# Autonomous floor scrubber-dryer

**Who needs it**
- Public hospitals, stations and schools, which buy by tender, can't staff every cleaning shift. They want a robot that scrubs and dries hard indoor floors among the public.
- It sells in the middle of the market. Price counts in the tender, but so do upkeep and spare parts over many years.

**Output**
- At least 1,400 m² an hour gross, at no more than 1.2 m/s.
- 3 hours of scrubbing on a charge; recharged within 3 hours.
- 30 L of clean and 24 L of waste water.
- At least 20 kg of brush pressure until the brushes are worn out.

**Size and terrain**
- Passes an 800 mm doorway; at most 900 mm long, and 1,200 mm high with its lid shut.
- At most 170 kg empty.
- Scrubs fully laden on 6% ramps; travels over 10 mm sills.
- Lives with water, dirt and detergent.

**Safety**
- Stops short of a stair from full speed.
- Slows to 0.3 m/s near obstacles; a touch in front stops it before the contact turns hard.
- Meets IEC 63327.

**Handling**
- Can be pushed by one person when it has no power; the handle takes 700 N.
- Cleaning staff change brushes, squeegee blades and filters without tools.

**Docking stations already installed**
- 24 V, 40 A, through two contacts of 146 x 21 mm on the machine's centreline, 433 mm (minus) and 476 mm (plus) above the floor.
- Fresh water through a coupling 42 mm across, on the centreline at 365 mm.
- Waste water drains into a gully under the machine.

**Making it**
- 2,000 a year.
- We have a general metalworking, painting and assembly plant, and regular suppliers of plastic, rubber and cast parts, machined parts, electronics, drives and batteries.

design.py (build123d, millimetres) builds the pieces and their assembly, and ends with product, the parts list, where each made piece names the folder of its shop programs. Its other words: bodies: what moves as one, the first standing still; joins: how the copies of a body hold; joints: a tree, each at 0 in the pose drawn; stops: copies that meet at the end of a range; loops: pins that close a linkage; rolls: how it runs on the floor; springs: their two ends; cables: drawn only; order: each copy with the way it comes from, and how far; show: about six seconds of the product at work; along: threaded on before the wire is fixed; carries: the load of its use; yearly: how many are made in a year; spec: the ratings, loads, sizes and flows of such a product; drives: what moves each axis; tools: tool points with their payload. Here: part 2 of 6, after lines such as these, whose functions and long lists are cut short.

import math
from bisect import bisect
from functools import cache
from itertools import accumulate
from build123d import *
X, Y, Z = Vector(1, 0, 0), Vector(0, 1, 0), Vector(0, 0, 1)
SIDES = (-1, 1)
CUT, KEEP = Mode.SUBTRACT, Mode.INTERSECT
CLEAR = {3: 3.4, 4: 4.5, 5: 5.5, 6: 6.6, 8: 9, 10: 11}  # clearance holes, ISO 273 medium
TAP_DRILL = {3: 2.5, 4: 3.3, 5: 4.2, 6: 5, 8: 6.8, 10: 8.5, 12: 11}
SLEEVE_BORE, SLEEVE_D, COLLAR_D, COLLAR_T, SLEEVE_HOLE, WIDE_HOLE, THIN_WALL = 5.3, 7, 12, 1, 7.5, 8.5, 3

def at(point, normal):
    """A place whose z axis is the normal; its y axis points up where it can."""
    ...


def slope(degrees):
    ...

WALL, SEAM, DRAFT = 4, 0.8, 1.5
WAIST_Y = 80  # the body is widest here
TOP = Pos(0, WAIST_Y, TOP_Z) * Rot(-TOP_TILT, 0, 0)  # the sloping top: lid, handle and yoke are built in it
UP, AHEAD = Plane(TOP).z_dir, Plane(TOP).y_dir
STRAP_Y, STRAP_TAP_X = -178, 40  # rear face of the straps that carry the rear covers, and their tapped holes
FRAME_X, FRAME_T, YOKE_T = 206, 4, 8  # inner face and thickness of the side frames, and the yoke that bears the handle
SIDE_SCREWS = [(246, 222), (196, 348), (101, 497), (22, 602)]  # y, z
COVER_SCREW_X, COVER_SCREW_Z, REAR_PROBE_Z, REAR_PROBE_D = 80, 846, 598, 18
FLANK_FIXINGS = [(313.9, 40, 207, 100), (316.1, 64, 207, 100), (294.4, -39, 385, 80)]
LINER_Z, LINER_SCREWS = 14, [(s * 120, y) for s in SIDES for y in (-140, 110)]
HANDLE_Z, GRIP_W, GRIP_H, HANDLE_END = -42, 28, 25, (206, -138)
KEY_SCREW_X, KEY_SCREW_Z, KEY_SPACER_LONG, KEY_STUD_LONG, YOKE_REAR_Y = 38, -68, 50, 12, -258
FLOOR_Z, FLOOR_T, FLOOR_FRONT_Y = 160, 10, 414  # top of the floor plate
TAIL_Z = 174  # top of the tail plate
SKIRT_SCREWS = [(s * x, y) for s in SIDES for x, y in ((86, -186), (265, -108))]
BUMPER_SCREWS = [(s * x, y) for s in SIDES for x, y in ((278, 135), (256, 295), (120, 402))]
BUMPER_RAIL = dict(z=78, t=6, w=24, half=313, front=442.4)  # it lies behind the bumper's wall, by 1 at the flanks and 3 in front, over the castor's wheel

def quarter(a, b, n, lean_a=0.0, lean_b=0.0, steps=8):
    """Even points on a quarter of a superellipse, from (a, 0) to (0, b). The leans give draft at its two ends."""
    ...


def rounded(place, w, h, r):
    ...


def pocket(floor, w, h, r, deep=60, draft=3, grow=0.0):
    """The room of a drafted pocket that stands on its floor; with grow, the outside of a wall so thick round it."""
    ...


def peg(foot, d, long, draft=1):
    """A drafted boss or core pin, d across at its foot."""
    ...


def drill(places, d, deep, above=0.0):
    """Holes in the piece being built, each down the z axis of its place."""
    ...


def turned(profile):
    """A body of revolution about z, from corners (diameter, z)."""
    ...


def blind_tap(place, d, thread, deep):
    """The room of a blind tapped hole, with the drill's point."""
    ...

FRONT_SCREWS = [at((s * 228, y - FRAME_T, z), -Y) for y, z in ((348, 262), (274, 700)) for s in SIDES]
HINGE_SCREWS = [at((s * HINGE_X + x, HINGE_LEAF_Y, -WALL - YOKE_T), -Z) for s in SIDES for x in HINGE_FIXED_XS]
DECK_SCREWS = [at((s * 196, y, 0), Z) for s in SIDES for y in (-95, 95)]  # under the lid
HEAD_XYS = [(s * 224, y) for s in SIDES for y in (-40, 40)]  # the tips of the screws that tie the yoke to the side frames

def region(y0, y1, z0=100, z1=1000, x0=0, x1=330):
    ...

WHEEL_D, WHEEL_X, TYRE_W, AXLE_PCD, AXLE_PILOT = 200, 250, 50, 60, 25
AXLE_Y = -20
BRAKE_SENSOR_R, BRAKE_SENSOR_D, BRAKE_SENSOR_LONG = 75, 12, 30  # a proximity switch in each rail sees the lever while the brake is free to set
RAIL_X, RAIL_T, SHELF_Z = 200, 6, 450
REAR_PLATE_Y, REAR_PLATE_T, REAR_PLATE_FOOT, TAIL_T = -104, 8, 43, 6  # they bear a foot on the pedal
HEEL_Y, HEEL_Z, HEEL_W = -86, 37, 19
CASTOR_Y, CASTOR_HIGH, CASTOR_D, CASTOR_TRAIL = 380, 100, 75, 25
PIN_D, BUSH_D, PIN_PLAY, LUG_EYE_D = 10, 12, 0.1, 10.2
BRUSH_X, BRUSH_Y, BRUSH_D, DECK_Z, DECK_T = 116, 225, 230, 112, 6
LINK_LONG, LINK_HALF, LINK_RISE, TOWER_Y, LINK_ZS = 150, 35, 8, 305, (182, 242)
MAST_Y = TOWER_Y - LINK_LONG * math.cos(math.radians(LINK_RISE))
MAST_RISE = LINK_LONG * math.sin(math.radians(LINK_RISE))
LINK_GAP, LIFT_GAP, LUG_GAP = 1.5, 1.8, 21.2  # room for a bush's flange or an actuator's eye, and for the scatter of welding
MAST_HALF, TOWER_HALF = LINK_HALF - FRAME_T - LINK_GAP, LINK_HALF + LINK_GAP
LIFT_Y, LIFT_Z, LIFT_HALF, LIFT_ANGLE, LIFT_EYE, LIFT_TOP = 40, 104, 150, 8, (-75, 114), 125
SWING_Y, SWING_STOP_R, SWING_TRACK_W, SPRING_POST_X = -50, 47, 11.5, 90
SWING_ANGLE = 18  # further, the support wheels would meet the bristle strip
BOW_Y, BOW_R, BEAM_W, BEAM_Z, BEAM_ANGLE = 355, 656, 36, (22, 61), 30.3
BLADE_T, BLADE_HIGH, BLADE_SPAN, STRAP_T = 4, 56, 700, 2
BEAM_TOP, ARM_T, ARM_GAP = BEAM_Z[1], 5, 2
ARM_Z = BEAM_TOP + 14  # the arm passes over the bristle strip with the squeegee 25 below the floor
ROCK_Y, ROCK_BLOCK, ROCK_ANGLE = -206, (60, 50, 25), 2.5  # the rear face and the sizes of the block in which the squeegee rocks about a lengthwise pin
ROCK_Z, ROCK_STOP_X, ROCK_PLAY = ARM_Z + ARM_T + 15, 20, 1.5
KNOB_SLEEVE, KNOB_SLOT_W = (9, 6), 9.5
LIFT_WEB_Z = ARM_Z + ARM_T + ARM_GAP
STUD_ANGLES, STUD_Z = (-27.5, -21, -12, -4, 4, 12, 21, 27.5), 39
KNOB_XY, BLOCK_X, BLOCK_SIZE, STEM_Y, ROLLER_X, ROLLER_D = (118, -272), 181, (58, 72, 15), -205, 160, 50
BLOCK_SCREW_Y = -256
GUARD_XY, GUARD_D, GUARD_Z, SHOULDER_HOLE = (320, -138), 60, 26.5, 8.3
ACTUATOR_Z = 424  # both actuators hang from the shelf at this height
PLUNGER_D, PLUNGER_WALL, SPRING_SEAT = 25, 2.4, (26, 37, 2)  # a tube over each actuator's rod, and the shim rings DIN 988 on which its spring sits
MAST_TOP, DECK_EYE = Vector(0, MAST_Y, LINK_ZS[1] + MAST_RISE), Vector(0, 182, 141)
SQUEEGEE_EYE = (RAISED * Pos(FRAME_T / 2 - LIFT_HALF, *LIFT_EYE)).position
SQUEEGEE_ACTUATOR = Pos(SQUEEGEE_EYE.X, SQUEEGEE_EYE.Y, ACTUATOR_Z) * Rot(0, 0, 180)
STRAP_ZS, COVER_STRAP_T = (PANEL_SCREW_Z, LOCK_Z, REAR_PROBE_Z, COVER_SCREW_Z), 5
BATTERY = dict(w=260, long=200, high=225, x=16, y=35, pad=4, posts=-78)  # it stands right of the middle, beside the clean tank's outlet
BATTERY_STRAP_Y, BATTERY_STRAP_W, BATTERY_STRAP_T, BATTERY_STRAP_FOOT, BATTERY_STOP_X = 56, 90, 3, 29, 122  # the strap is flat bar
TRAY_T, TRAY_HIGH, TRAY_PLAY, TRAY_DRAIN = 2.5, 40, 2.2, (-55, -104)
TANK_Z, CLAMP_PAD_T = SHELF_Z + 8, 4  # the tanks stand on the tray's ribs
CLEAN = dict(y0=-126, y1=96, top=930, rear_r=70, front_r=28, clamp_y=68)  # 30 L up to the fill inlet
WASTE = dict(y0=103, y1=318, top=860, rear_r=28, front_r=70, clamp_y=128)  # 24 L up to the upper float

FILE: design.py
WASTE_MOUTH, WASTE_MOUTH_SIZE, INLET_X = (30, 215), (250, 130), -60  # an arm with a brush goes through it; the suction inlet lies so far from its middle
FILTERS, FLOATS, FILL_ELBOWS, MESH = [(20, -42), (112, 8)], [(140, -60), (-132, 232)], [(-36, -86), (50, 40)], (-138, 170)
# The waste tank's upper float stops the blower at 24 L. Its lower one stops the filter pump while the mesh is still 20 under water.
WASTE_FULL_Z, WASTE_LOW_Z, MESH_ZS = 818, 590, (500, 570)
# All wet fittings under the shelf lie on the left, clear of computer and battery.
CLEAN_OUTLET, WASTE_OUTLET, BLOWER_XY = (-135, -10), (-135, 162), (115, 215)
SUMP_D, SUMP_DEEP, PIPE_SEAT_Z = 56, 8, TANK_Z + 20  # the standpipe's seal sits in a level seat
WASTE_FALL = Pos(*WASTE_OUTLET, TANK_Z + SUMP_DEEP) * Rot(1, -2, 0)  # the waste tank's floor falls to the sump round its outlet
G34, G34_PITCH, OUTLET_HOLE = 26.4, 1.814, 27  # pipe thread G 3/4, ISO 228
G1, G1_PITCH, BULKHEAD_HOLE = 33.2, 2.309, 34  # pipe thread G 1
TEE_Z, TEE_ARM, TEE_D, WELL_D, WELL_DEEP = TANK_Z - 51, 30, 34, 60, 12  # each outlet reaches down through a well in the tray
DRAIN_WAY = at((-FRAME_X - FRAME_T, WASTE_OUTLET[1], 266), -X)  # the drain hose is made fast to the left frame here
TUBE_SPIGOT, FLOAT_SPIGOT, PIPE_SPIGOT, MESH_SPIGOT, FILTER_SPIGOT = 20, 26, 32, 46, 84
SEAL_ROOM, SEAL_FLANGE = 6, 14  # a seal's hole and its flange are so much wider than the spigot in it
DUCT_OFFSET, DUCT_D = 118, 46  # the blower's exhaust goes down through the floor plate
GROMMETS, GROMMET_HOLE, YOKE_GROMMET_HOLE = [Pos(x, y, FLOOR_Z) for x, y in ((-164, -8), (164, -8), (70, 372), (-164, 98), (-55, -80))], 24, 18  # hub motors, safety edge, dock drain, tray drain
CABLE_WINDOWS = [(1, 157, 316, 28, 160), (1, 262, 335, 70, 90), (-1, 203, 285, 22, 70)]  # side, y, z, width, height
PEDAL_Y, PEDAL_Z, PEDAL_W, PEDAL_LONG, PEDAL_STOP = -209, 214, 120, 96, 12
PEDAL_PIN_D, PEDAL_EYE_D = 8, 8.2
BOARD_SIZE, BOARD_HOLE_INSET, BOARD_T, STANDOFF_LONG = (160, 80), 4, 1.6, 10
POWER_BOARD, CONTROL_BOARD = (at((FRAME_X + FRAME_T + STANDOFF_LONG, 60, z), X) for z in (272, 360))
HOOD_DEEP, HOOD_YS, HOOD_ZS = 60, (-28, 182), (226, 406)
BLOWER_EAR_T, MOTOR_FLANGE_T = 4.5, 8.5
# The middle of each socket on its board
POWER_PLUGS = {"supply": (-66, 0), "feed valve": (-54, 31), "feed pump": (-34, 31), "filter pump": (-14, 31), "squeegee lift": (10, 31), "deck lift": (34, 31), "drain valve": (58, 31),
               "bus": (-52, -31), "blower": (-30, -31), "tank valve": (-14, -33), "left brush": (22, -30), "right brush": (54, -30)}
CONTROL_PLUGS = {"supply": (-60, 30), "key": (-46, 30), "stop": (-30, 32), "throttle": (-15, 32), "rear probe": (0, 32), "clean level": (15, 32), "waste level": (30, 32), "probes": (45, 32), "edge": (61, 32),
                 "coil": (-62, -32), "battery": (-47, -32), "traction": (-30, -32), "bus": (-13, -32), "computer": (10, -31), "rear cliff": (28, -32), "left cliff": (44, -32), "right cliff": (60, -32),
                 "left brake": (-66, -14), "right brake": (-52, -14), "dock": (-38, -14), "left track": (68, -14), "right track": (68, 0)}
NOZZLES = [Pos(s * 56, 37, DECK_T) for s in SIDES]
LINER = dict(w=384, long=388, r=150, y=-8, t=2)
LIDAR, PERCH_T = Pos(0, 364, 236), 3


def on_bow(angle, r, z):
    """A place on the squeegee's bow, with its z axis outward."""
    return Pos(0, BOW_Y, z) * Rot(0, 0, angle) * at((0, -r, 0), -Y)


def ring_of(centre, r, count, start=45):
    return [centre * Rot(0, 0, start + k * 360 / count) * Pos(r, 0, 0) for k in range(count)]


def inner(s, y, z, out=0):
    """A place on the inner face of a side frame (s = -1: the left one), looking into the robot."""
    return at((s * (FRAME_X - out), y, z), X * -s)


def outer(s, y, z, out=0):
    return at((s * (FRAME_X + FRAME_T + out), y, z), X * s)


DRIVER, CONTACTOR, DOCK_RELAY = inner(1, 38, 362), inner(1, 0, 245), inner(1, 85, 245)
SWITCH_PLATE = dict(x0=-40, x1=130, y=-77, top=348, t=3)  # it stands behind the battery, so that all on it faces the rear panel
FUSE, ISOLATOR, CHARGE_FUSE, CHARGE_PLUG, FUSE_BOX = (at((x, SWITCH_PLATE["y"], z), -Y) for x, z in ((112, 305), (62, 305), (14, 305), (-21, 315), (66, 215)))
PUMPS, FEED_VALVE = [inner(-1, 70, z) for z in (272, 362)], inner(-1, 284, 240) * Rot(0, 0, 180)
BLOWER, COMPUTER = Pos(*BLOWER_XY, SHELF_Z - FRAME_T), Pos(BATTERY["x"], BATTERY_STRAP_Y, FLOOR_Z + BATTERY["high"] + BATTERY["pad"] + BATTERY_STRAP_T)

# Where the screws go: each place is the face that the head bears on.
AXLE_SCREWS = [p for s in SIDES for p in ring_of(at((s * RAIL_X, AXLE_Y, WHEEL_D / 2), X * -s), AXLE_PCD / 2, 4)]
CASTOR_SCREWS = [at((s * 30, CASTOR_Y + t * 22, CASTOR_HIGH - 3), -Z) for s in SIDES for t in SIDES]
STRIP_SCREWS = [at((s * x, REAR_PLATE_Y - REAR_PLATE_T - 8, 50), -Y) for s in SIDES for x in (90, 160)]
FOOT_SCREWS = [Pos(s * 189, y, FLOOR_Z + FRAME_T) for s in SIDES for y in (-72, 145, 315)]
SHELF_SCREWS = [outer(s, y, SHELF_Z - 19) for s in SIDES for y in (-45, 55, 150, 250)]
STRAP_SCREWS = [outer(s, y, z, COVER_STRAP_T) for s in SIDES for z in STRAP_ZS for y in (-70, -48)]
CLAMP_SCREWS = [outer(s, tank["clamp_y"], tank["top"] + CLAMP_PAD_T - 20) for s in SIDES for tank in (CLEAN, WASTE)]
HEAD_SCREWS = [TOP * at((*xy, -WALL - YOKE_T - FRAME_T), -Z) for xy in HEAD_XYS]
HANDLE_SCREWS = [at((s * HANDLE_END[0], HANDLE_END[1] + YOKE_T, HANDLE_Z), Y) for s in SIDES]
KEY_SCREWS = [at((s * KEY_SCREW_X, YOKE_REAR_Y + YOKE_T, KEY_SCREW_Z), Y) for s in SIDES]
YOKE_GROMMET = at((0, YOKE_REAR_Y + YOKE_T, KEY_SCREW_Z + 4), Y)
BATTERY_SCREWS = [Pos(BATTERY["x"] + s * (BATTERY["w"] / 2 + 19), BATTERY_STRAP_Y + t * 30, FLOOR_Z + BATTERY_STRAP_T) for s in SIDES for t in SIDES]
BATTERY_STOPS = [Pos(BATTERY["x"] + s * BATTERY_STOP_X, BATTERY["y"] + t * (BATTERY["long"] / 2 + 7), FLOOR_Z) for s in SIDES for t in SIDES]  # their heads stand before and behind the battery
COMPUTER_SCREWS = [COMPUTER * Pos(s * 84, t * 35, 3) for s in SIDES for t in SIDES]
DRIVER_SCREWS = [DRIVER * Pos(s * 69, t * 35, 4) for s in SIDES for t in SIDES]
SWITCHGEAR_SCREWS = [unit * Pos(0, s * 34, 4) for unit in (CONTACTOR, DOCK_RELAY) for s in SIDES]
FUSE_BOX_SCREWS = [FUSE_BOX * Pos(0, s * 34, 4) for s in SIDES]
FUSE_SCREWS = [unit * Pos(0, s * 34, 4) for unit in (FUSE, ISOLATOR, CHARGE_FUSE) for s in SIDES]
PLUG_SCREWS = [CHARGE_PLUG * Pos(s * 9.5, 0, 16) for s in SIDES]
PLATE_SCREWS = [Pos(x, SWITCH_PLATE["y"] - 16, FLOOR_Z + SWITCH_PLATE["t"]) for x in (-20, 110)]
PUMP_SCREWS = [unit * Pos(s * x, 0, -FRAME_T) * Rot(180, 0, 0) for unit, x in ((PUMPS[0], 45), (PUMPS[1], 45), (FEED_VALVE, 12)) for s in SIDES]
BLOWER_NUTS = ring_of(BLOWER * Pos(0, 0, -BLOWER_EAR_T) * Rot(180, 0, 0), 76, 4)
BOARD_HOLES = [Pos(s * (BOARD_SIZE[0] / 2 - BOARD_HOLE_INSET), t * (BOARD_SIZE[1] / 2 - BOARD_HOLE_INSET), 0) for s in SIDES for t in SIDES] + [Pos(0, t * 20, 0) for t in SIDES]
STANDOFFS = [board * hole * Pos(0, 0, -STANDOFF_LONG) for board in (POWER_BOARD, CONTROL_BOARD) for hole in BOARD_HOLES]
HOOD_SCREWS = [outer(1, y, z, 1.5) for y in (-18, 168) for z in (215, 417)]
PANEL_PILLARS = [outer(s, y, z) for _, y, z, _ in FLANK_FIXINGS for s in SIDES]
LIDAR_SCREWS = [LIDAR * Pos(s * 20, t * 20, 3) for s, t in ((-1, 1), (1, -1))]
PERCH_SCREWS = [at((s * 18, TOWER_Y + 28, 220), Y) for s in SIDES]
MOTOR_SCREWS = [p for s in SIDES for p in ring_of(Pos(s * BRUSH_X, 0, DECK_T + MOTOR_FLANGE_T), 49, 4)]
SHROUD_SCREWS = [at((s * BRUSH_X, t * 90, -3), -Z) for s in SIDES for t in SIDES]
HOUSING_HOLES = ring_of(Pos(0, 0, 6), 31, 4)
HOUSING_SCREWS = [Pos(0, SWING_Y, LIFT_WEB_Z + FRAME_T) * p for p in HOUSING_HOLES]
ARM_SCREWS = ring_of(at((0, SWING_Y, ARM_Z), -Z), 17, 4)
SWING_STOP = Pos(0, SWING_Y + SWING_STOP_R, ARM_Z + ARM_T)  # its head runs in the lift frame's track, and its shank holds the centring springs
SPRING_POSTS = [Pos(s * SPRING_POST_X, SWING_Y + SWING_STOP_R, LIFT_WEB_Z + FRAME_T) for s in SIDES]
ROCKER, ROCK_STOP = (at((x, ROCK_Y, ROCK_Z), -Y) for x in (0, ROCK_STOP_X))
ROCKER_SCREWS = [at((s * 20, ROCK_Y + ROCK_BLOCK[1] - 8, ARM_Z), -Z) for s in SIDES] + [at((-20, ROCK_Y + 8, ARM_Z), -Z)]
BLOCK_SCREWS = [Pos(s * BLOCK_X + t * 14, BLOCK_SCREW_Y, BEAM_TOP + BLOCK_SIZE[2]) for s in SIDES for t in SIDES]
GUARD_SCREWS = [Pos(on_bow(s * angle, BOW_R - BEAM_W / 2, BEAM_TOP + FRAME_T).position) for s in SIDES for angle in (25, 29)]
KNOBS = [Pos(s * KNOB_XY[0], KNOB_XY[1], BEAM_TOP + ARM_T) for s in SIDES]
PEDAL_SCREWS = [at((s * 50, y, TAIL_Z - TAIL_T), -Z) for s in SIDES for y in (-213, -193)]
# The front cliff sensors look out over the bumper at the wheels' tracks, 470 ahead of the castor: from 1 m/s, rated torque stops the laden robot in 370 and 50 ms take 50.
# Three look down behind the axle, one in each wheel's track and one between them, 113 or more behind the tyres' contacts; the robot reverses at 0.3 m/s, and then stops in 50.
CLIFF_EYE, CLIFF_DIP, CLIFF_TOE, CLIFF_HOLE, CLIFF_LONG = (62, 362, 214), 23, 22, 18.5, 18
REAR_CLIFFS = [(-78, -145), *((s * 240, -133) for s in SIDES)]
CLIFF_AIMS = [Pos(s * CLIFF_EYE[0], *CLIFF_EYE[1:]) * Rot(0, 0, -s * CLIFF_TOE) for s in SIDES]
CLIFF_SENSORS = [*(aim * Rot(-90 - CLIFF_DIP, 0, 0) for aim in CLIFF_AIMS), *(at((*xy, TAIL_Z - TAIL_T), -Z) for xy in REAR_CLIFFS)]
CLIFF_NUTS = [p * Pos(0, 0, -(PERCH_T if k < 2 else TAIL_T) - 5) * Rot(0, 0, 30) for k, p in enumerate(CLIFF_SENSORS)]


def both_sides(points):
    return [*points, *((-x, y) for x, y in points[::-1] if x)]


def bent_strip(plane, corners, t, width, r=None):
    """A strip that follows the corners in the plane, with its thickness to their left. The bends' inner radius is r, or else one thickness."""
    points = [Vector(*p) for p in corners]
    lefts = [Z.cross(b - a).normalized() for a, b in zip(points, points[1:])]
    others = [p + (m + n) * (t / (1 + m.dot(n))) for p, m, n in zip(points, lefts[:1] + lefts, lefts + lefts[-1:])]
    with BuildPart() as strip:
        with BuildSketch(plane) as profile:
            Polygon(*points, *others[::-1], align=None)
            for p, q, m, n in zip(points[1:], others[1:], lefts, lefts[1:]):
                inside, outside = (q, p) if m.cross(n).Z > 0 else (p, q)
                fillet(profile.vertices().sort_by_distance(inside)[0], r or t)
                fillet(profile.vertices().sort_by_distance(outside)[0], (r or t) + t)
        extrude(amount=width / 2, both=True)
    return strip.part


def flange(point, out, toward, width, high, t=FRAME_T, r=FRAME_T):
    """A square bend with its leg. point: the middle of the plate's edge, on the face that it bends away from."""
    return bent_strip(Plane(point, x_dir=out, z_dir=Vector(out).cross(toward)), [(-1, 0), (r + t, 0), (r + t, high)], t, width, r)


def rod(place, d, z0, z1):
    return Solid.make_cylinder(d / 2, z1 - z0, Plane(place * Pos(0, 0, z0)))


def slab(place, w, h, z0, z1, r=2):
    return Solid.extrude(rounded(place * Pos(0, 0, z0), w, h, r).face(), Plane(place).z_dir * (z1 - z0))


HERE = Location()


# ---------------------------------------------------------------- welded chassis
def make_floor_plate():
    with BuildPart() as plate:
        with BuildSketch(Plane.XY.offset(FLOOR_Z - FLOOR_T)) as outline:
            Polygon(*both_sides([(218, REAR_PLATE_Y), (218, 95), (286, 95), (286, FLOOR_FRONT_Y)]), align=None)
            fillet(outline.vertices().group_by(Axis.Y)[-1], 190)
            fillet(outline.vertices().group_by(Axis.Y)[1], 10)
            with Locations((0, BRUSH_Y)):
                SlotOverall(2 * BRUSH_X + 110, 110, mode=CUT)
            with Locations((0, 212.5)):
                RectangleRounded(100, 151, 8, mode=CUT)
            with Locations((SQUEEGEE_EYE.X, SQUEEGEE_EYE.Y)):
                SlotOverall(SPRING_SEAT[1] + 17, SPRING_SEAT[1] + 6, mode=CUT)
            with Locations((BLOWER_XY[0], BLOWER_XY[1] + DUCT_OFFSET)):
                Circle(DUCT_D / 2 + 1.5, mode=CUT)
        extrude(amount=FLOOR_T)
        drill(GROMMETS, GROMMET_HOLE, 12)
        drill(PLATE_SCREWS, 5, 16)
        drill(FOOT_SCREWS + BATTERY_SCREWS, 6, 16)
        drill([Pos(x, y, FLOOR_Z) for x, y in BUMPER_SCREWS], 5, 12)
        drill(BATTERY_STOPS, 8, 12)
    return plate.part


def make_rail():
    with BuildPart() as rail:
        with BuildSketch(Plane.YZ) as outline:
            Polygon((REAR_PLATE_Y, FLOOR_Z - FLOOR_T), (REAR_PLATE_Y, HEEL_Z - 13), (HEEL_Y + 14, HEEL_Z - 13), (AXLE_Y - 25, 52), (45, 52), (115, 135), (115, FLOOR_Z - FLOOR_T), align=None)
            fillet(outline.vertices().group_by(Axis.Y)[0] + outline.vertices().group_by(Axis.Y)[1], 12)
            with Locations((HEEL_Y, HEEL_Z)):
                Circle(SHOULDER_HOLE / 2, mode=CUT)
            with Locations((AXLE_Y, WHEEL_D / 2)):
                Circle(AXLE_PILOT / 2, mode=CUT)
                with PolarLocations(AXLE_PCD / 2, 4, 45):
                    Circle(CLEAR[8] / 2, mode=CUT)
            with Locations((SQUEEGEE_EYE.Y, SQUEEGEE_EYE.Z)):
                Circle(10, mode=CUT)
            with Locations((AXLE_Y + BRAKE_SENSOR_R, WHEEL_D / 2)):
                Circle(BRAKE_SENSOR_D / 2, mode=CUT)
        extrude(amount=RAIL_T / 2, both=True)
    return rail.part


def make_rear_plate():
    heel, over = RAIL_X - HEEL_W - 5, HEEL_Z + ROLLER_D / 2 + 2  # the corners are cut away for the anti-tip rollers
    with BuildPart() as plate:
        with BuildSketch(Plane(at((0, REAR_PLATE_Y, 0), -Y))):
            Polygon(*both_sides([(68, 104), (68, REAR_PLATE_FOOT), (heel, REAR_PLATE_FOOT), (heel, over), (RAIL_X + RAIL_T, over), (RAIL_X + RAIL_T, TAIL_Z - TAIL_T)]), align=None)
            with Locations((0, 138)):
                RectangleRounded(116, 6, 2, mode=CUT)
            with Locations(*((s * 132, 124) for s in SIDES)):
                RectangleRounded(56, 28, 3, mode=CUT)
            with Locations(*((s * 40, 115) for s in SIDES)):  # keyholes
                Circle(6.5, mode=CUT)
                with Locations((0, 8)):
                    SlotOverall(16, 6.5, rotation=90, mode=CUT)
        extrude(amount=REAR_PLATE_T)
        drill(STRIP_SCREWS, 4, 18)
    return plate.part

def make_tail_plate():
    with BuildPart() as plate:
        with BuildSketch(Plane.XY.offset(TAIL_Z - TAIL_T)) as outline:
            Polygon(*both_sides([(62, -222), (97, -192), (97, -124), (216, -124), (222, -149), (256, -149), (276, -114), (276, -98)]), align=None)
            fillet(outline.vertices(), 8)
        extrude(amount=TAIL_T)
        drill([Pos(x, y, TAIL_Z) for x, y in SKIRT_SCREWS], 5, 8)
        drill(PEDAL_SCREWS, CLEAR[4], 8)
        drill(CLIFF_SENSORS[2:], CLIFF_HOLE, 8)
    return plate.part


def make_castor_bracket():
    with BuildPart() as bracket:
        top = FLOOR_Z - FLOOR_T
        add(bent_strip(Plane(at((0, CASTOR_Y, 0), -Y)), [(-54, top), (-54, CASTOR_HIGH), (54, CASTOR_HIGH), (54, top)], FRAME_T, 70))
        drill(CASTOR_SCREWS, CLEAR[6], 8)
    return bracket.part


def rail_line(inset):
    """Points along the right half of the bumper rail, from the flank to the middle."""
    return [p + Y * WAIST_Y for p in quarter(BUMPER_RAIL["half"] - inset, BUMPER_RAIL["front"] - WAIST_Y - inset, 3.3, slope(DRAFT), steps=16)[6:]]


def make_bumper_rail():
    """It backs the bumper's rim, so that the safety edge is squeezed against the chassis."""
    front, back = rail_line(0), rail_line(BUMPER_RAIL["w"])
    with BuildPart() as rail:
        with BuildSketch(Plane.XY.offset(BUMPER_RAIL["z"])):
            with BuildLine():
                for line in (front, back):
                    for k in range(0, len(line) - 1, 2):
                        ThreePointArc(*line[k:k + 3])
                Line(front[0], back[0])
                mirror(about=Plane.YZ)
            make_face()
        extrude(amount=BUMPER_RAIL["t"])
    return rail.part


def make_bumper_stay():
    """A gusset from the bumper rail up to the floor plate; y runs inward from the rail's edge."""
    foot, top = BUMPER_RAIL["z"] + BUMPER_RAIL["t"], FLOOR_Z - FLOOR_T
    with BuildPart() as stay:
        with BuildSketch(Plane.YZ):
            Polygon((3, foot), (BUMPER_RAIL["w"] - 2, foot), (76, top), (36, top), align=None)
        extrude(amount=RAIL_T / 2, both=True)
    return stay.part


def make_link_tower():
    half, front, high = TOWER_HALF + FRAME_T, TOWER_Y + 25, LINK_ZS[1] + 18 - FLOOR_Z
    with BuildPart() as tower:
        add(bent_strip(Plane.XY.offset(FLOOR_Z + high / 2), [(half, TOWER_Y - 16), (half, front), (-half, front), (-half, TOWER_Y - 16)], FRAME_T, high))
        drill([at((half, TOWER_Y, z), X) for z in LINK_ZS], PIN_D, 2 * half)
        drill(PERCH_SCREWS, 4, 8)
    return tower.part


def lug(rear, front, long, t, d):
    """An eye for a pin along x, whose foot lies so far above the pin."""
    with BuildPart() as eye:
        with BuildSketch(Plane.YZ):
            with BuildLine():
                Polyline((-13, 0), (-rear, long), (front, long), (13, 0))
                ThreePointArc((13, 0), (0, -13), (-13, 0))
            make_face()
            Circle(d / 2, mode=CUT)
        extrude(amount=t / 2, both=True)
    return eye.part


def make_lift_hanger():
    return lug(13, 40, FLOOR_Z - FLOOR_T - LIFT_Z, RAIL_T, PIN_D)


def make_actuator_lug():
    return lug(18, 18, SHELF_Z - FRAME_T - ACTUATOR_Z, FRAME_T, LUG_EYE_D)


# ---------------------------------------------------------------- bolted frame
def side_frame(s):
    def top(y, down=0):
        return tuple((TOP * Pos(0, y, -WALL - YOKE_T - 2 * FRAME_T - down)).position)[1:]

    def mine(places):
        return [p for p in places if p.position.X * s > 0]

    tabs = [p.position for p in mine(FRONT_SCREWS)]
    low, high, foot = tabs[0].Y - FRAME_T, tabs[1].Y - FRAME_T, FLOOR_Z + 2 * FRAME_T
    with BuildPart() as frame:
        with BuildSketch(Plane.YZ.offset(s * (FRAME_X + FRAME_T / 2))):
            Polygon((-85, foot), (low, foot), (low, 290), (high, 460), (high, 725), (175, 750), (150, 850), top(60, 8), top(60), top(-60), top(-60, 8), (5, 866), (-85, 866), align=None)
            for y, z, w, h in ((215, 575, 64, 190), (50, 745, 100, 170), (-15, 660, 100, 56), (262, 335, 70, 90)):
                with Locations((y, z)):
                    RectangleRounded(w, h, 16, mode=CUT)
            for _, y, z, w, h in (window for window in CABLE_WINDOWS if window[0] == s):
                with Locations((y, z)):
                    RectangleRounded(w, h, 10, mode=CUT)
            with Locations(*((p.position.Y, p.position.Z) for p in mine(CLAMP_SCREWS))):  # the clamps are pushed down onto their pads, on tanks that come 1% taller or shorter
                SlotCenterToCenter(11, CLEAR[4], rotation=90, mode=CUT)
        extrude(amount=FRAME_T / 2, both=True)
        add(flange((s * (FRAME_X + FRAME_T), (low - 85) / 2, foot), -Z, X * -s, low + 85, 32))
        add(flange((TOP * Pos(s * FRAME_X, 0, -WALL - YOKE_T - 2 * FRAME_T)).position, UP, X * s, 120, 31))
        add([flange((s * FRAME_X, p.Y - FRAME_T, p.Z), Y, X * s, 24, 32) for p in tabs])
        drill(mine(FOOT_SCREWS), CLEAR[6], 5)
        drill(mine(HEAD_SCREWS), CLEAR[5], 5)
        drill(mine(SHELF_SCREWS + PUMP_SCREWS), CLEAR[4], 5)
        drill(mine(FRONT_SCREWS), 5.3, 5)
        drill([outer(s, y, z) for y, z in SIDE_SCREWS] + mine(STRAP_SCREWS + DRIVER_SCREWS + SWITCHGEAR_SCREWS + HOOD_SCREWS + PANEL_PILLARS), 4, 10)
        drill(mine(STANDOFFS), 3, 5)
        drill(mine([DRAIN_WAY]), BULKHEAD_HOLE, 5)
    return frame.part


def make_left_frame():
    return side_frame(-1)


def make_right_frame():
    return side_frame(1)


def make_shelf():
    edge = FRAME_X - 2 * FRAME_T
    with BuildPart() as shelf:
        with BuildSketch(Plane.XY.offset(SHELF_Z - FRAME_T)):
            Polygon(*both_sides([(140, CLEAN["y0"]), (edge, -80), (edge, 270), (150, WASTE["y1"])]), align=None)
            for xy, d in [*((xy, WELL_D + 2 * TRAY_T + 0.6) for xy in OUTLETS), (BLOWER_XY, PIPE_SPIGOT + 16), (TRAY_DRAIN, 18)]:
                with Locations(xy):
                    Circle(d / 2, mode=CUT)
        extrude(amount=FRAME_T)
        add([flange((s * edge, 95, SHELF_Z), X * s, -Z, 350, 30) for s in SIDES])
        drill(SHELF_SCREWS, 4, 9)
        drill(BLOWER_NUTS, 5, 9)
    return shelf.part


def make_cover_strap():
    side = FRAME_X + FRAME_T + COVER_STRAP_T
    with BuildPart() as strap:
        add(bent_strip(Plane.XY, [(-side, -36), (-side, -100), (-100, STRAP_Y), (100, STRAP_Y), (side, -100), (side, -36)], COVER_STRAP_T, 30))
        drill([at((x, STRAP_Y, 0), -Y) for x in (-STRAP_TAP_X, 0, STRAP_TAP_X)], 5, 6)
        drill([at((s * COVER_SCREW_X, STRAP_Y, 0), -Y) for s in SIDES], 4, 6)
        drill([Pos(0, 0, -STRAP_ZS[0]) * p for p in STRAP_SCREWS if p.position.Z < STRAP_ZS[0] + 1], CLEAR[4], 6)
    return strap.part


def make_tank_clamp():
    with BuildPart() as clamp:
        add(bent_strip(Plane.XZ, [(FRAME_X, -29), (FRAME_X, FRAME_T), (-FRAME_X, FRAME_T), (-FRAME_X, -29)], FRAME_T, 20))
        drill([at((s * FRAME_X, 0, -20), X * s) for s in SIDES], 4, 5)
    return clamp.part


def battery_strap_corners():
    """The corners of its underside, from the left foot to the right one, about the battery's middle."""
    half, top = BATTERY["w"] / 2 + 1, FLOOR_Z + BATTERY["high"] + BATTERY["pad"]
    return both_sides([(half + BATTERY_STRAP_FOOT, FLOOR_Z), (half, FLOOR_Z), (half, top)])[::-1]


def make_battery_strap():
    with BuildPart() as strap:
        add(bent_strip(Plane(at((BATTERY["x"], BATTERY_STRAP_Y, 0), -Y)), battery_strap_corners(), BATTERY_STRAP_T, BATTERY_STRAP_W))
        drill(BATTERY_SCREWS, CLEAR[6], 4)
        drill(COMPUTER_SCREWS, 3, 7)
    return strap.part


def make_switch_plate():
    x0, x1, y, top, t = SWITCH_PLATE.values()
    with BuildPart() as plate:
        add(bent_strip(Plane.YZ.offset((x0 + x1) / 2), [(y - 25, FLOOR_Z), (y + t, FLOOR_Z), (y + t, top)], t, x1 - x0))
        drill(PLATE_SCREWS, CLEAR[5], t + 1)
        drill(FUSE_BOX_SCREWS + FUSE_SCREWS, 4, t + 5)
        drill(PLUG_SCREWS, 3, t + 17)
    return plate.part


def make_board_hood():
    """A box over both boards, whose roof reaches over its end walls. The leads come in from the dry side, through the frame's window."""
    x, t, (rear, front), (foot, top) = FRAME_X + FRAME_T, 1.5, HOOD_YS, HOOD_ZS
    middle, face = (rear + front) / 2, x + HOOD_DEEP
    with BuildPart() as hood:
        add(bent_strip(Plane(at((0, middle, 0), -Y)), [(x, top + 19), (x, top), (face, top), (face, foot), (x, foot), (x, foot - 29)], t, front - rear))
        add([region(y - 4 * t, y + 4 * t, foot - 2 * t, top + 2 * t, face - t) for y in HOOD_YS], mode=CUT)
        add([flange((face + t, y - s * 4 * t, (foot + top) / 2), Y * s, -X, top - foot - 2 * t - 1, HOOD_DEEP + t - 0.3, t, t) for s, y in zip(SIDES, HOOD_YS)])
        drill(HOOD_SCREWS, CLEAR[4], 2)
        drill(PANEL_PILLARS[1:4:2], 9, 0, 2)
        drill([outer(1, p.position.Y, p.position.Z, t) for p in SWITCHGEAR_SCREWS if p.position.Z < foot], 6, 2)  # room for two screws' tips
    return hood.part


def make_lidar_perch():
    """The lidar hangs under its middle, and a cliff sensor sits in the tab of each wing."""
    y, z = TOWER_Y + 25, LIDAR.position.Z + PERCH_T
    rise, half = z - CLIFF_EYE[2], 16
    tab = [(-15 * slope(CLIFF_DIP), -15), (rise * slope(CLIFF_DIP), rise), (-10, rise)]
    with BuildPart() as perch:
        add(bent_strip(Plane.YZ, [(LIDAR.position.Y + 28, z), (y, z), (y, 210)], PERCH_T, 56))
        for s, aim in zip(SIDES, CLIFF_AIMS):
            wing = [(aim * Pos(s * u, v, 0)).position for u, v in ((half, -18), (half, -4), (-half, -4))]
            corners = [(s * 20, wing[0].Y), *((p.X, p.Y) for p in wing), (s * 20, wing[2].Y)]
            with BuildSketch(Plane.XY.offset(z - PERCH_T)):
                Polygon(*corners[::s], align=None)
            extrude(amount=PERCH_T)
            add(bent_strip(Plane(aim * at((0, 0, 0), X)), tab, PERCH_T, 2 * half))
        drill(CLIFF_SENSORS[:2], CLIFF_HOLE, PERCH_T + 0.5)
        drill(PERCH_SCREWS, CLEAR[4], 4)
        drill(LIDAR_SCREWS, CLEAR[3], 4)
        drill([LIDAR * Pos(0, 0, PERCH_T)], 16, 4)
    return perch.part


YOKE_BEND_R, EAR_X = 14, (184, 224)  # 700 N on the grip puts 180 MPa into the ears


def make_yoke():
    """The plate under the deck that ties handle, hinges and key housing to the side frames."""
    rear, ear = (y + YOKE_BEND_R + YOKE_T for y in (YOKE_REAR_Y, HANDLE_END[1]))
    with BuildPart() as yoke:
        with BuildSketch(Plane.XY.offset(-WALL - YOKE_T)):
            right = [(84, rear), (168, -198), (EAR_X[0] - 6, -172), (EAR_X[0] - 6, ear + 4), (EAR_X[0], ear + 4), (EAR_X[0], ear), (EAR_X[1], ear), (236, -60), (236, 60), (214, 120), (180, 120), (172, -60), (140, -150), (90, -186)]
            Polygon(*both_sides(right), align=None)
        extrude(amount=YOKE_T)
        add([flange((s * sum(EAR_X) / 2, ear, -WALL), -Y, -Z, EAR_X[1] - EAR_X[0], 52, YOKE_T, YOKE_BEND_R) for s in SIDES])
        chamfer([edge for edge in yoke.edges().filter_by(Axis.Y).group_by(Axis.Z)[0] if abs(edge.center().X) < HANDLE_END[0]], 12)  # clears the clean tank
        add(flange((0, rear, -WALL), -Y, -Z, 104, 76, YOKE_T, YOKE_BEND_R))
        drill(HANDLE_SCREWS, CLEAR[8], YOKE_T + 1)
        drill(HINGE_SCREWS, CLEAR[5], YOKE_T + 1)
        drill(KEY_SCREWS, CLEAR[4], YOKE_T + 1)
        drill([YOKE_GROMMET], YOKE_GROMMET_HOLE, YOKE_T + 1)
        drill([p * Pos(0, 0, -WALL) for p in DECK_SCREWS] + [TOP.inverse() * p * Pos(0, 0, -FRAME_T) for p in HEAD_SCREWS], 5, YOKE_T + 1)
    return yoke.part


def make_lid_liner():
    with BuildPart() as liner:
        with BuildSketch(Plane.XY.offset(LINER_Z - LINER["t"])):
            with Locations((0, LINER["y"])):
                RectangleRounded(LINER["w"], LINER["long"], LINER["r"])
            with Locations(*LINER_SCREWS):
                Circle(CLEAR[4] / 2, mode=CUT)
        extrude(amount=LINER["t"])
    return liner.part


# ---------------------------------------------------------------- brush deck
WAIST_REACH = (200, 170)  # from a brush's axis to the middle of the rear and the front waist's arc; the front one leaves the castor room


def peanut(z, r):
    with BuildSketch(Plane.XY.offset(z)) as outline:
        with Locations((-BRUSH_X, 0), (BRUSH_X, 0)):
            Circle(r)
        for way, reach in zip(SIDES, WAIST_REACH):
            fillet([v for v in outline.vertices() if abs(v.X) < 1 and v.Y * way > 0], reach - r)
    return outline.sketch


def make_deck_plate():
    with BuildPart() as plate:
        extrude(peanut(0, 120), amount=DECK_T)
        drill([Pos(s * BRUSH_X, 0, DECK_T) for s in SIDES], 50.3, 7)
        drill(NOZZLES, 8, 7)
        drill(MOTOR_SCREWS, 5, 16)
        drill(SHROUD_SCREWS, 5, 10)
    return plate.part


def make_mast_cheek():
    y, zs = MAST_Y - BRUSH_Y, [z + MAST_RISE - DECK_Z for z in LINK_ZS]
    with BuildPart() as cheek:
        with BuildSketch(Plane.YZ) as outline:
            Polygon((y - 14, DECK_T), (40, DECK_T), (40, 20), (y + 22, zs[0]), (y + 14, zs[1] + 14), (y - 14, zs[1] + 14), align=None)
            fillet(outline.vertices().group_by(Axis.Y)[-1], 10)
            with Locations(*((y, z) for z in zs), (DECK_EYE.Y - BRUSH_Y, DECK_EYE.Z - DECK_Z)):
                Circle(PIN_D / 2, mode=CUT)
        extrude(amount=FRAME_T / 2, both=True)
    return cheek.part


def make_deck_link():
    """A channel with two long cheeks; its pivot on the tower is the origin."""
    with BuildPart() as link:
        add(bent_strip(Plane(at((0, -LINK_LONG / 2, 0), -Y)), [(LINK_HALF, -13), (LINK_HALF, 25), (-LINK_HALF, 25), (-LINK_HALF, -13)], FRAME_T, LINK_LONG + 40))
        with BuildSketch(Plane.YZ):
            with Locations((-LINK_LONG / 2, 0)):
                SlotCenterToCenter(LINK_LONG, 26)
            with Locations((-52, 15)):
                Rectangle(50, 30)
            with Locations((0, 0), (-LINK_LONG, 0)):
                Circle(BUSH_D / 2, mode=CUT)
        extrude(amount=LINK_HALF + 1, both=True, mode=KEEP)
    return link.part


SHROUD_DEEP, SPRUE_HOLE = 38, 6  # the sprue is drilled out, so that no scar lies under the deck plate


def shroud_room():
    return Solid.make_loft([peanut(-3, 120.1).wire(), peanut(-SHROUD_DEEP, 121.5).wire()], ruled=True)


def shroud_moulding():
    with BuildPart() as shroud:
        loft([peanut(0, 123), peanut(-SHROUD_DEEP, 124.5)], ruled=True)
        add(shroud_room(), mode=CUT)
        drill([Pos(s * BRUSH_X, 0, 0) for s in SIDES], 60, 4)
        drill(NOZZLES, 14, 10)
        drill(SHROUD_SCREWS, SLEEVE_HOLE, 4)
    return shroud.part


def make_shroud():
    with BuildPart() as shroud:
        add(shroud_moulding())
        drill([HERE], SPRUE_HOLE, 4)
    return shroud.part


SHAFT_D, KEY_W = 16, 5
HUB = [(SHAFT_D, -4.5), (SHAFT_D + 1, -4), (39, -4), (40, -4.5), (40, -14), (77, -14), (78, -14.5), (78, -23.5), (77, -24), (40, -24), (40, -33), (38, -34), (SHAFT_D, -34)]
KEYWAY_DEEP, MAGNET_SEAT, DOWEL_SEAT = 2.3, 12.1, 7.97
HUB_DOWELS, HUB_MAGNETS = ring_of(Pos(0, 0, -14), 30, 2, 0), ring_of(Pos(0, 0, -14), 30, 2, 90)


def make_brush_hub():
    with BuildPart() as hub:
        add(turned(HUB))
        with Locations((SHAFT_D / 4 + KEYWAY_DEEP / 2, 0, -19)):
            Box(SHAFT_D / 2 + KEYWAY_DEEP, KEY_W, 32, mode=CUT)  # DIN 6885 keyway
        drill(HUB_DOWELS, DOWEL_SEAT, 11)
        drill(HUB_MAGNETS, MAGNET_SEAT, 11)
    return hub.part


# Pins with a groove for a DIN 6799 clip: the length from the head, or from the other groove, to the groove
END_PLAY = 0.7
PINS = {name: grip + END_PLAY for name, grip in (("Tower pin", 2 * (TOWER_HALF + FRAME_T)), ("Mast pin", 2 * LINK_HALF), ("Lift pin", FRAME_T + LIFT_GAP + RAIL_T),
                                                 ("Actuator pin", LUG_GAP + 2 * FRAME_T), ("Fork pin", PLUNGER_D), ("Rod pin", SPRING_SEAT[1]), ("Deck pin", 2 * MAST_HALF),
                                                 ("Rocker pin", ROCK_BLOCK[1] + 2 * (ROCK_PLAY + ARM_T)), ("Pedal pin", PEDAL_W + 1 + 2 * FRAME_T))}
CLIPS = {10: (8, 16, 1), 8: (6, 12, 0.7)}  # by shaft: groove, outside, thickness


PIN_HEAD, PIN_TIP, PIN_LEAD = [(0, 2), (13, 2), (14, 1.5), (14, 0)], 2, 0.6


def clip_end(shaft, d, grip):
    """The end of a pin with its groove and its lead-in."""
    groove, _, t = CLIPS[shaft]
    z = -grip - t - 0.05
    return [(d, -grip), (groove, -grip), (groove, z), (d, z), (d, z - PIN_TIP + PIN_LEAD), (d - 2 * PIN_LEAD, z - PIN_TIP), (0, z - PIN_TIP)]


def pin_profile(name):
    d = PIN_D - PIN_PLAY
    return [*PIN_HEAD, (d, 0), *clip_end(PIN_D, d, PINS[name])]


def make_tower_pin():
    return turned(pin_profile("Tower pin"))


def make_mast_pin():
    return turned(pin_profile("Mast pin"))


def make_lift_pin():
    return turned(pin_profile("Lift pin"))


def make_actuator_pin():
    return turned(pin_profile("Actuator pin"))


def make_fork_pin():
    return turned(pin_profile("Fork pin"))


def make_deck_pin():
    return turned(pin_profile("Deck pin"))


def make_rod_pin():
    return turned(pin_profile("Rod pin"))


def make_rocker_pin():
    return turned(pin_profile("Rocker pin"))


def make_pedal_pin():
    """A length of bright bar with a groove at each end."""
    return turned([*((d, -z) for d, z in clip_end(PEDAL_PIN_D, PEDAL_PIN_D, 0)[::-1]), *clip_end(PEDAL_PIN_D, PEDAL_PIN_D, PINS["Pedal pin"])])


# ---------------------------------------------------------------- squeegee
def make_lift_frame():
    with BuildPart() as frame:
        add(bent_strip(Plane(at((0, -20, 0), -Y)), [(-LIFT_HALF, LIFT_TOP + 4), (-LIFT_HALF, LIFT_WEB_Z), (LIFT_HALF, LIFT_WEB_Z), (LIFT_HALF, LIFT_TOP + 4)], FRAME_T, 160))
        with BuildSketch(Plane.YZ) as cheek:
            Polygon((-92, 60), (12, 60), (12, LIFT_Z - 12), (LIFT_Y + 13, LIFT_Z - 12), (LIFT_Y + 13, LIFT_Z + 13), (-40, LIFT_TOP), (-92, LIFT_TOP), align=None)
            fillet(cheek.vertices().group_by(Axis.X)[-1] + cheek.vertices().group_by(Axis.X)[0].sort_by(Axis.Y)[-1:], 10)
            with Locations((LIFT_Y, LIFT_Z)):
                Circle(BUSH_D / 2, mode=CUT)
        extrude(amount=LIFT_HALF + 1, both=True, mode=KEEP)
        with BuildSketch(Plane.XY.offset(LIFT_WEB_Z)):
            with BuildLine() as track:
                half = SWING_ANGLE - math.degrees((SWING_TRACK_W - 10.05) / 2 / SWING_STOP_R)
                CenterArc((0, SWING_Y), SWING_STOP_R, 90 - half, 2 * half)
            SlotArc(track.edge(), SWING_TRACK_W)
            with Locations((0, SWING_Y)):
                Circle(SPINDLE_FLANGE_D / 2 + 1)
        extrude(amount=FRAME_T, mode=CUT)
        drill([at((-LIFT_HALF, *LIFT_EYE), -X)], PIN_D, 5)
        drill(HOUSING_SCREWS, 4, 11)
        drill(SPRING_POSTS, CLEAR[6], 5)
    return frame.part


SWING_BEARING, BEARING_GAP, SPINDLE_FLANGE_D = (17, 35, 10), 20, 48  # two sealed stainless 6003, far enough apart to bear a hand on the squeegee's end
SPINDLE_SEAT_Z, HOUSING_HIGH = ARM_GAP + FRAME_T, 2 * SWING_BEARING[2] + BEARING_GAP
SPINDLE_TOP = SPINDLE_SEAT_Z + HOUSING_HIGH - 0.3
HOUSING = [(35.6, 0), (75, 0), (76, 0.5), (76, 6), (46, 6), (46, HOUSING_HIGH - 0.5), (45, HOUSING_HIGH), (35.6, HOUSING_HIGH), (34.98, HOUSING_HIGH - 0.3),
           (34.98, HOUSING_HIGH - SWING_BEARING[2]), (30, HOUSING_HIGH - SWING_BEARING[2]), (30, SWING_BEARING[2]), (34.98, SWING_BEARING[2]), (34.98, 0.3)]
SPINDLE = [(0, -4), (11.4, -4), (11.95, -3.7), (11.95, 0), (SPINDLE_FLANGE_D, 0), (SPINDLE_FLANGE_D, SPINDLE_SEAT_Z - 0.7), (22, SPINDLE_SEAT_Z - 0.7), (22, SPINDLE_SEAT_Z),
           (17.01, SPINDLE_SEAT_Z), (17.01, SPINDLE_TOP - 0.5), (16, SPINDLE_TOP), (0, SPINDLE_TOP)]
SPINDLE_TAP = (Pos(0, 0, SPINDLE_TOP), 8, 17, 20)
SPINDLE_HOLES = [Pos(0, -SWING_Y, -ARM_Z) * p for p in ARM_SCREWS]


def make_swing_housing():
    with BuildPart() as housing:
        add(turned(HOUSING))
        drill(HOUSING_HOLES, CLEAR[4], 6)
    return housing.part


def make_swing_spindle():
    with BuildPart() as spindle:
        add(turned(SPINDLE))
        add(blind_tap(*SPINDLE_TAP), mode=CUT)
        drill(SPINDLE_HOLES, 4, SPINDLE_SEAT_Z)
    return spindle.part


def make_swing_arm():
    with BuildPart() as arm:
        with BuildSketch(Plane.XY.offset(ARM_Z)) as outline:
            Polygon(*both_sides([(40, ROCK_Y), (40, SWING_Y), (12, SWING_Y + SWING_STOP_R + 12)]), align=None)
            fillet(outline.vertices(), 8)
            with Locations((0, SWING_Y)):
                Circle(6, mode=CUT)
        extrude(amount=ARM_T)
        drill([SWING_STOP], CLEAR[6], 6)
        drill(ARM_SCREWS, CLEAR[4], 6)
        drill(ROCKER_SCREWS, CLEAR[5], 6)
    return arm.part


ROCKER_BUSHES = [ROCKER, at((0, ROCK_Y + ROCK_BLOCK[1], ROCK_Z), Y)]
ROCKER_TAPS = [(p * Pos(0, 0, -ARM_T), 5, 13, 15) for p in ROCKER_SCREWS]  # place, thread, its depth, the drill's depth
ROCK_STOP_TAP = (ROCK_STOP, 6, 12, 14)


def make_rocker_block():
    with BuildPart() as block:
        with BuildSketch(Plane(ROCKER)):
            with Locations((0, ARM_Z + ARM_T - ROCK_Z)):
                Rectangle(ROCK_BLOCK[0], ROCK_BLOCK[2], align=(Align.CENTER, Align.MIN))
            Circle(BUSH_D / 2, mode=CUT)
        extrude(amount=-ROCK_BLOCK[1])
        add([blind_tap(*tap) for tap in (*ROCKER_TAPS, ROCK_STOP_TAP)], mode=CUT)
    return block.part


CARRIER_YS, CARRIER_BEND_R = (ROCK_Y - ROCK_PLAY, ROCK_Y + ROCK_BLOCK[1] + ROCK_PLAY), 8  # the inner faces of its fork
ROCK_STOP_HOLE = round(10 + 2 * ROCK_STOP_X * math.radians(ROCK_ANGLE), 1)  # the stop screw's head runs in it

def make_carrier():
    """The plate that the beam's star knobs clamp, with a fork over the rocker block that holds both ends of its pin."""
    (x, y), (rear, front) = KNOB_XY, CARRIER_YS
    edge, top = rear - ARM_T - CARRIER_BEND_R, ARM_Z + ARM_T + ROCK_BLOCK[2] + 6
    with BuildPart() as carrier:
        with BuildSketch(Plane.XY.offset(BEAM_TOP)) as outline:
            Polygon(*both_sides([(60, -252), (x - 22, y - 14), (x + 20, y - 14), (x + 20, y + 30), (36, edge)]), align=None)
            fillet([v for v in outline.vertices() if v.Y < edge - 1], 8)
            with Locations(*((s * x, y - 15) for s in SIDES)):
                SlotCenterToCenter(30, KNOB_SLOT_W, rotation=90, mode=CUT)
        extrude(amount=ARM_T)
        add(bent_strip(Plane.YZ, [(edge - 1, BEAM_TOP), (rear, BEAM_TOP), (rear, top), (front, top), (front, ARM_Z + ARM_T + 2.5)], ARM_T, 72, CARRIER_BEND_R))
        drill([ROCKER], PIN_D, front - rear + ARM_T, 9)
        drill([ROCK_STOP], ROCK_STOP_HOLE, 0, 9)
    return carrier.part


STUB = Pos(0, BOW_Y - BOW_R + BEAM_W / 2, BEAM_Z[1])
STUB_D, STUB_BORE, STUB_LONG, BEAM_WALL, BOSS_LONG = 30, 25, 14, 3.5, 14
BEAM_END_Z = 10
BEAM_TAPS = [(Pos(p.position.X, p.position.Y, BEAM_Z[1]), d) for places, d in ((KNOBS, 6), (BLOCK_SCREWS + GUARD_SCREWS, 5)) for p in places]
BEAM_HOLES = [on_bow(a, BOW_R + 1, STUD_Z) for a in STUD_ANGLES]


def bow(r0, r1, z0, z1, angle, lean=0.0):
    """A stretch of the squeegee's bow between two radii; with lean it narrows upward."""
    with BuildPart() as stretch:
        with BuildSketch(Plane(Pos(0, BOW_Y, 0) * Rot(0, 0, -90 - angle) * Rot(90, 0, 0))):
            Polygon((r0, z0), (r1, z0), (r1 - lean, z1), (r0 + lean, z1), align=None)
        revolve(axis=Axis((0, BOW_Y, 0), Z), revolution_arc=2 * angle)
    return stretch.part


def beam_body(inset):
    z0, z1 = BEAM_Z[0], BEAM_Z[1] - inset
    wedge = [Wire.make_polygon([(x * 800 * slope(BEAM_ANGLE), BOW_Y - back - 800 * abs(x), z) for x in (-1, 1, 0)]) for z, back in ((z0, 2 * inset), (z1, 2 * inset + 1))]
    return bow(BOW_R - BEAM_W + inset, BOW_R - inset, z0, z1, BEAM_ANGLE + 1, 0.4) & Solid.make_loft(wedge, ruled=True)


def beam_core_pins():
    """The bosses are cored for the tap drill."""
    return [peg(place * Pos(0, 0, -9), TAP_DRILL[d] - 1.2, 10, 2) for place, d in BEAM_TAPS]


def beam_casting():
    """The channel as it leaves the die, with its suction stub and the bosses for its screws."""
    with BuildPart() as beam:
        add(beam_body(0))
        add(beam_body(BEAM_WALL), mode=CUT)
        add([pocket(Pos(0, BOW_Y, BEAM_END_Z) * Rot(0, 0, s * BEAM_ANGLE) * Pos(-s * 1.8, BEAM_W / 2 - BOW_R, 0), 2.6, BEAM_W - 1.4, 1, BEAM_Z[0] - BEAM_END_Z + 0.5, 1.5) for s in SIDES])
        add([peg(place * Pos(0, 0, -BOSS_LONG), 10, BOSS_LONG - 2, 2) for place, _ in BEAM_TAPS])
        add(beam_core_pins(), mode=CUT)
        add(peg(STUB, STUB_D + 0.2, STUB_LONG, -0.6))
        add(peg(STUB * Pos(0, 0, -5), STUB_BORE, STUB_LONG + 6, 0.6), mode=CUT)
    return beam.part


def make_beam():
    with BuildPart() as beam:
        add(beam_casting())
        for place, d in BEAM_TAPS:
            drill([place], d, BOSS_LONG + 1)
        drill(BEAM_HOLES, CLEAR[5], BEAM_W + 2)
    return beam.part


BLADE_SQUEEZE = 0.5  # the strap presses the rear blade so far before its nuts seat on the beam
BLADE_NUT = 7, STRAP_T + BLADE_T - BLADE_SQUEEZE, 5  # across, long, depth of thread
REAR_BLADE = dict(r=BOW_R, t=BLADE_T, z0=0, z1=BLADE_HIGH, angle=math.degrees(math.asin(BLADE_SPAN / 2 / (BOW_R + BLADE_T))), hole=BLADE_NUT[0] + 1)
FRONT_BLADE = dict(r=BOW_R - BEAM_W - 3, t=3, z0=0, z1=BLADE_HIGH, angle=BEAM_ANGLE, hole=CLEAR[5])
REAR_STRAP = dict(r=BOW_R + BLADE_T - BLADE_SQUEEZE, t=STRAP_T, z0=BEAM_Z[0], z1=BEAM_Z[1], angle=BEAM_ANGLE, hole=BLADE_NUT[0])
FRONT_STRAP = dict(r=BOW_R - BEAM_W - 3 - STRAP_T, t=STRAP_T, z0=BEAM_Z[0], z1=BLADE_HIGH, angle=BEAM_ANGLE, hole=CLEAR[5])
NOTCH_ANGLES, NOTCH_SIZE = range(-24, 25, 8), (8, 10)  # the front blade lets water in through these


def bowed_strip(r, t, z0, z1, angle, hole, notches=()):
    with BuildPart() as strip:
        add(bow(r, r + t, z0, z1, angle))
        drill([on_bow(a, r + t + 1, STUD_Z) for a in STUD_ANGLES], hole, t + 2)
        for a in notches:
            with Locations(on_bow(a, r, 0)):
                Box(NOTCH_SIZE[0], 2 * NOTCH_SIZE[1], 3 * t, mode=CUT)
    return strip.part


def make_rear_blade():
    return bowed_strip(**REAR_BLADE)


def make_front_blade():
    return bowed_strip(**FRONT_BLADE, notches=NOTCH_ANGLES)


def make_rear_strap():
    return bowed_strip(**REAR_STRAP)


def make_front_strap():
    return bowed_strip(**FRONT_STRAP)


BLOCK_Y, BLOCK_CORNER, BLOCK_EDGE, STEM_HOLE = -228, 6, 2, 10.2
BLOCK_NOSE = 28  # the round front corners pass the bristle strip's holder when the squeegee swings in a hollow
BLOCK_HOLES, BLOCK_STEM = [(s * 14, BLOCK_SCREW_Y - BLOCK_Y) for s in SIDES], (0, STEM_Y - BLOCK_Y)


def make_roller_block():
    with BuildPart() as block:
        with BuildSketch() as outline:
            Rectangle(*BLOCK_SIZE[:2])
            fillet(outline.vertices().group_by(Axis.Y)[-1], BLOCK_NOSE)
            fillet(outline.vertices().group_by(Axis.Y)[0], BLOCK_CORNER)
        extrude(amount=BLOCK_SIZE[2])
        fillet(block.edges().group_by(Axis.Z)[-1], BLOCK_EDGE)
        drill([Pos(x, y, BLOCK_SIZE[2]) for x, y in BLOCK_HOLES], CLEAR[5], 16)
        drill([Pos(*BLOCK_STEM, BLOCK_SIZE[2])], STEM_HOLE, 16)
    return block.part


def make_guard_bracket():
    with BuildPart() as bracket:
        with BuildSketch(Plane.XY.offset(BEAM_TOP)):
            holes = [(p.position.X, p.position.Y) for p in GUARD_SCREWS[2:]] + [GUARD_XY]
            Polygon(*holes, align=None)
            offset(amount=11)
            with Locations(*holes[:2]):
                Circle(CLEAR[5] / 2, mode=CUT)
            with Locations(GUARD_XY):
                Circle(SHOULDER_HOLE / 2, mode=CUT)
        extrude(amount=FRAME_T)
    return bracket.part


GUARD_HUB_LONG = BEAM_TOP - GUARD_Z - 0.5
GUARD_WHEEL = [(10.3, 0), (GUARD_D - 6, 0), (GUARD_D - 0.6, 3), (GUARD_D, 18), (GUARD_D - 7, 18), (GUARD_D - 8, 3.5), (18, 3.5), (17, GUARD_HUB_LONG), (10.9, GUARD_HUB_LONG)]


def make_guard_wheel():
    return turned(GUARD_WHEEL)


# ---------------------------------------------------------------- sprung ends of the two lifts
# Brushes and blades touch the floor after these drops. The actuators run on to their end switches, and the rest of each stroke goes into the spring on the plunger.
# Deck: 157 N of weight and 103 N of spring press new brushes down, and 239 N in all when 16 mm of tuft are gone; 17 mm are then left for hollows.
# Squeegee: the support wheels land after 18 mm, and follow the floor 25 mm down and up.
DECK_DROP = 2 * MAST_RISE
SQUEEGEE_DROP = (SQUEEGEE_ACTUATOR.position - Vector(SQUEEGEE_EYE.X, *LIFT_EYE)).length - (ACTUATOR_Z - SQUEEGEE_EYE.Z)
DECK_STROKE, SQUEEGEE_STROKE, DECK_FLOAT, SQUEEGEE_FLOAT = 75, 30, 45, 25
SHUT_LONG, ROD_D = 120, 20  # drawn in, a stock actuator measures its stroke and so much from eye to eye
NUT_D, NUT_ZS = 26, (-66, -46)  # its nut runs in the tube; run out, nut and nose guide the rod over 54
DECK_LINK, SQUEEGEE_LINK = (ACTUATOR_Z - stroke - SHUT_LONG - eye.Z for stroke, eye in ((DECK_STROKE, DECK_EYE), (SQUEEGEE_STROKE, SQUEEGEE_EYE)))  # from the rod's eye to the plunger's
SPRING_SPAN = DECK_LINK  # between the two pins that carry a spring's seats
SEAT_HIGH = (PIN_D - PIN_PLAY) / 2 + SPRING_SEAT[2]
ROD_SPRING = dict(d=34, wire=2.4, long=SPRING_SPAN - 2 * SEAT_HIGH)
PLUNGER_ENDS, FORK_W, FORK_DEEP = (13, 15), 6.4, 17  # tube below the eye and above the rod's pin; the slit for the lift frame's cheek
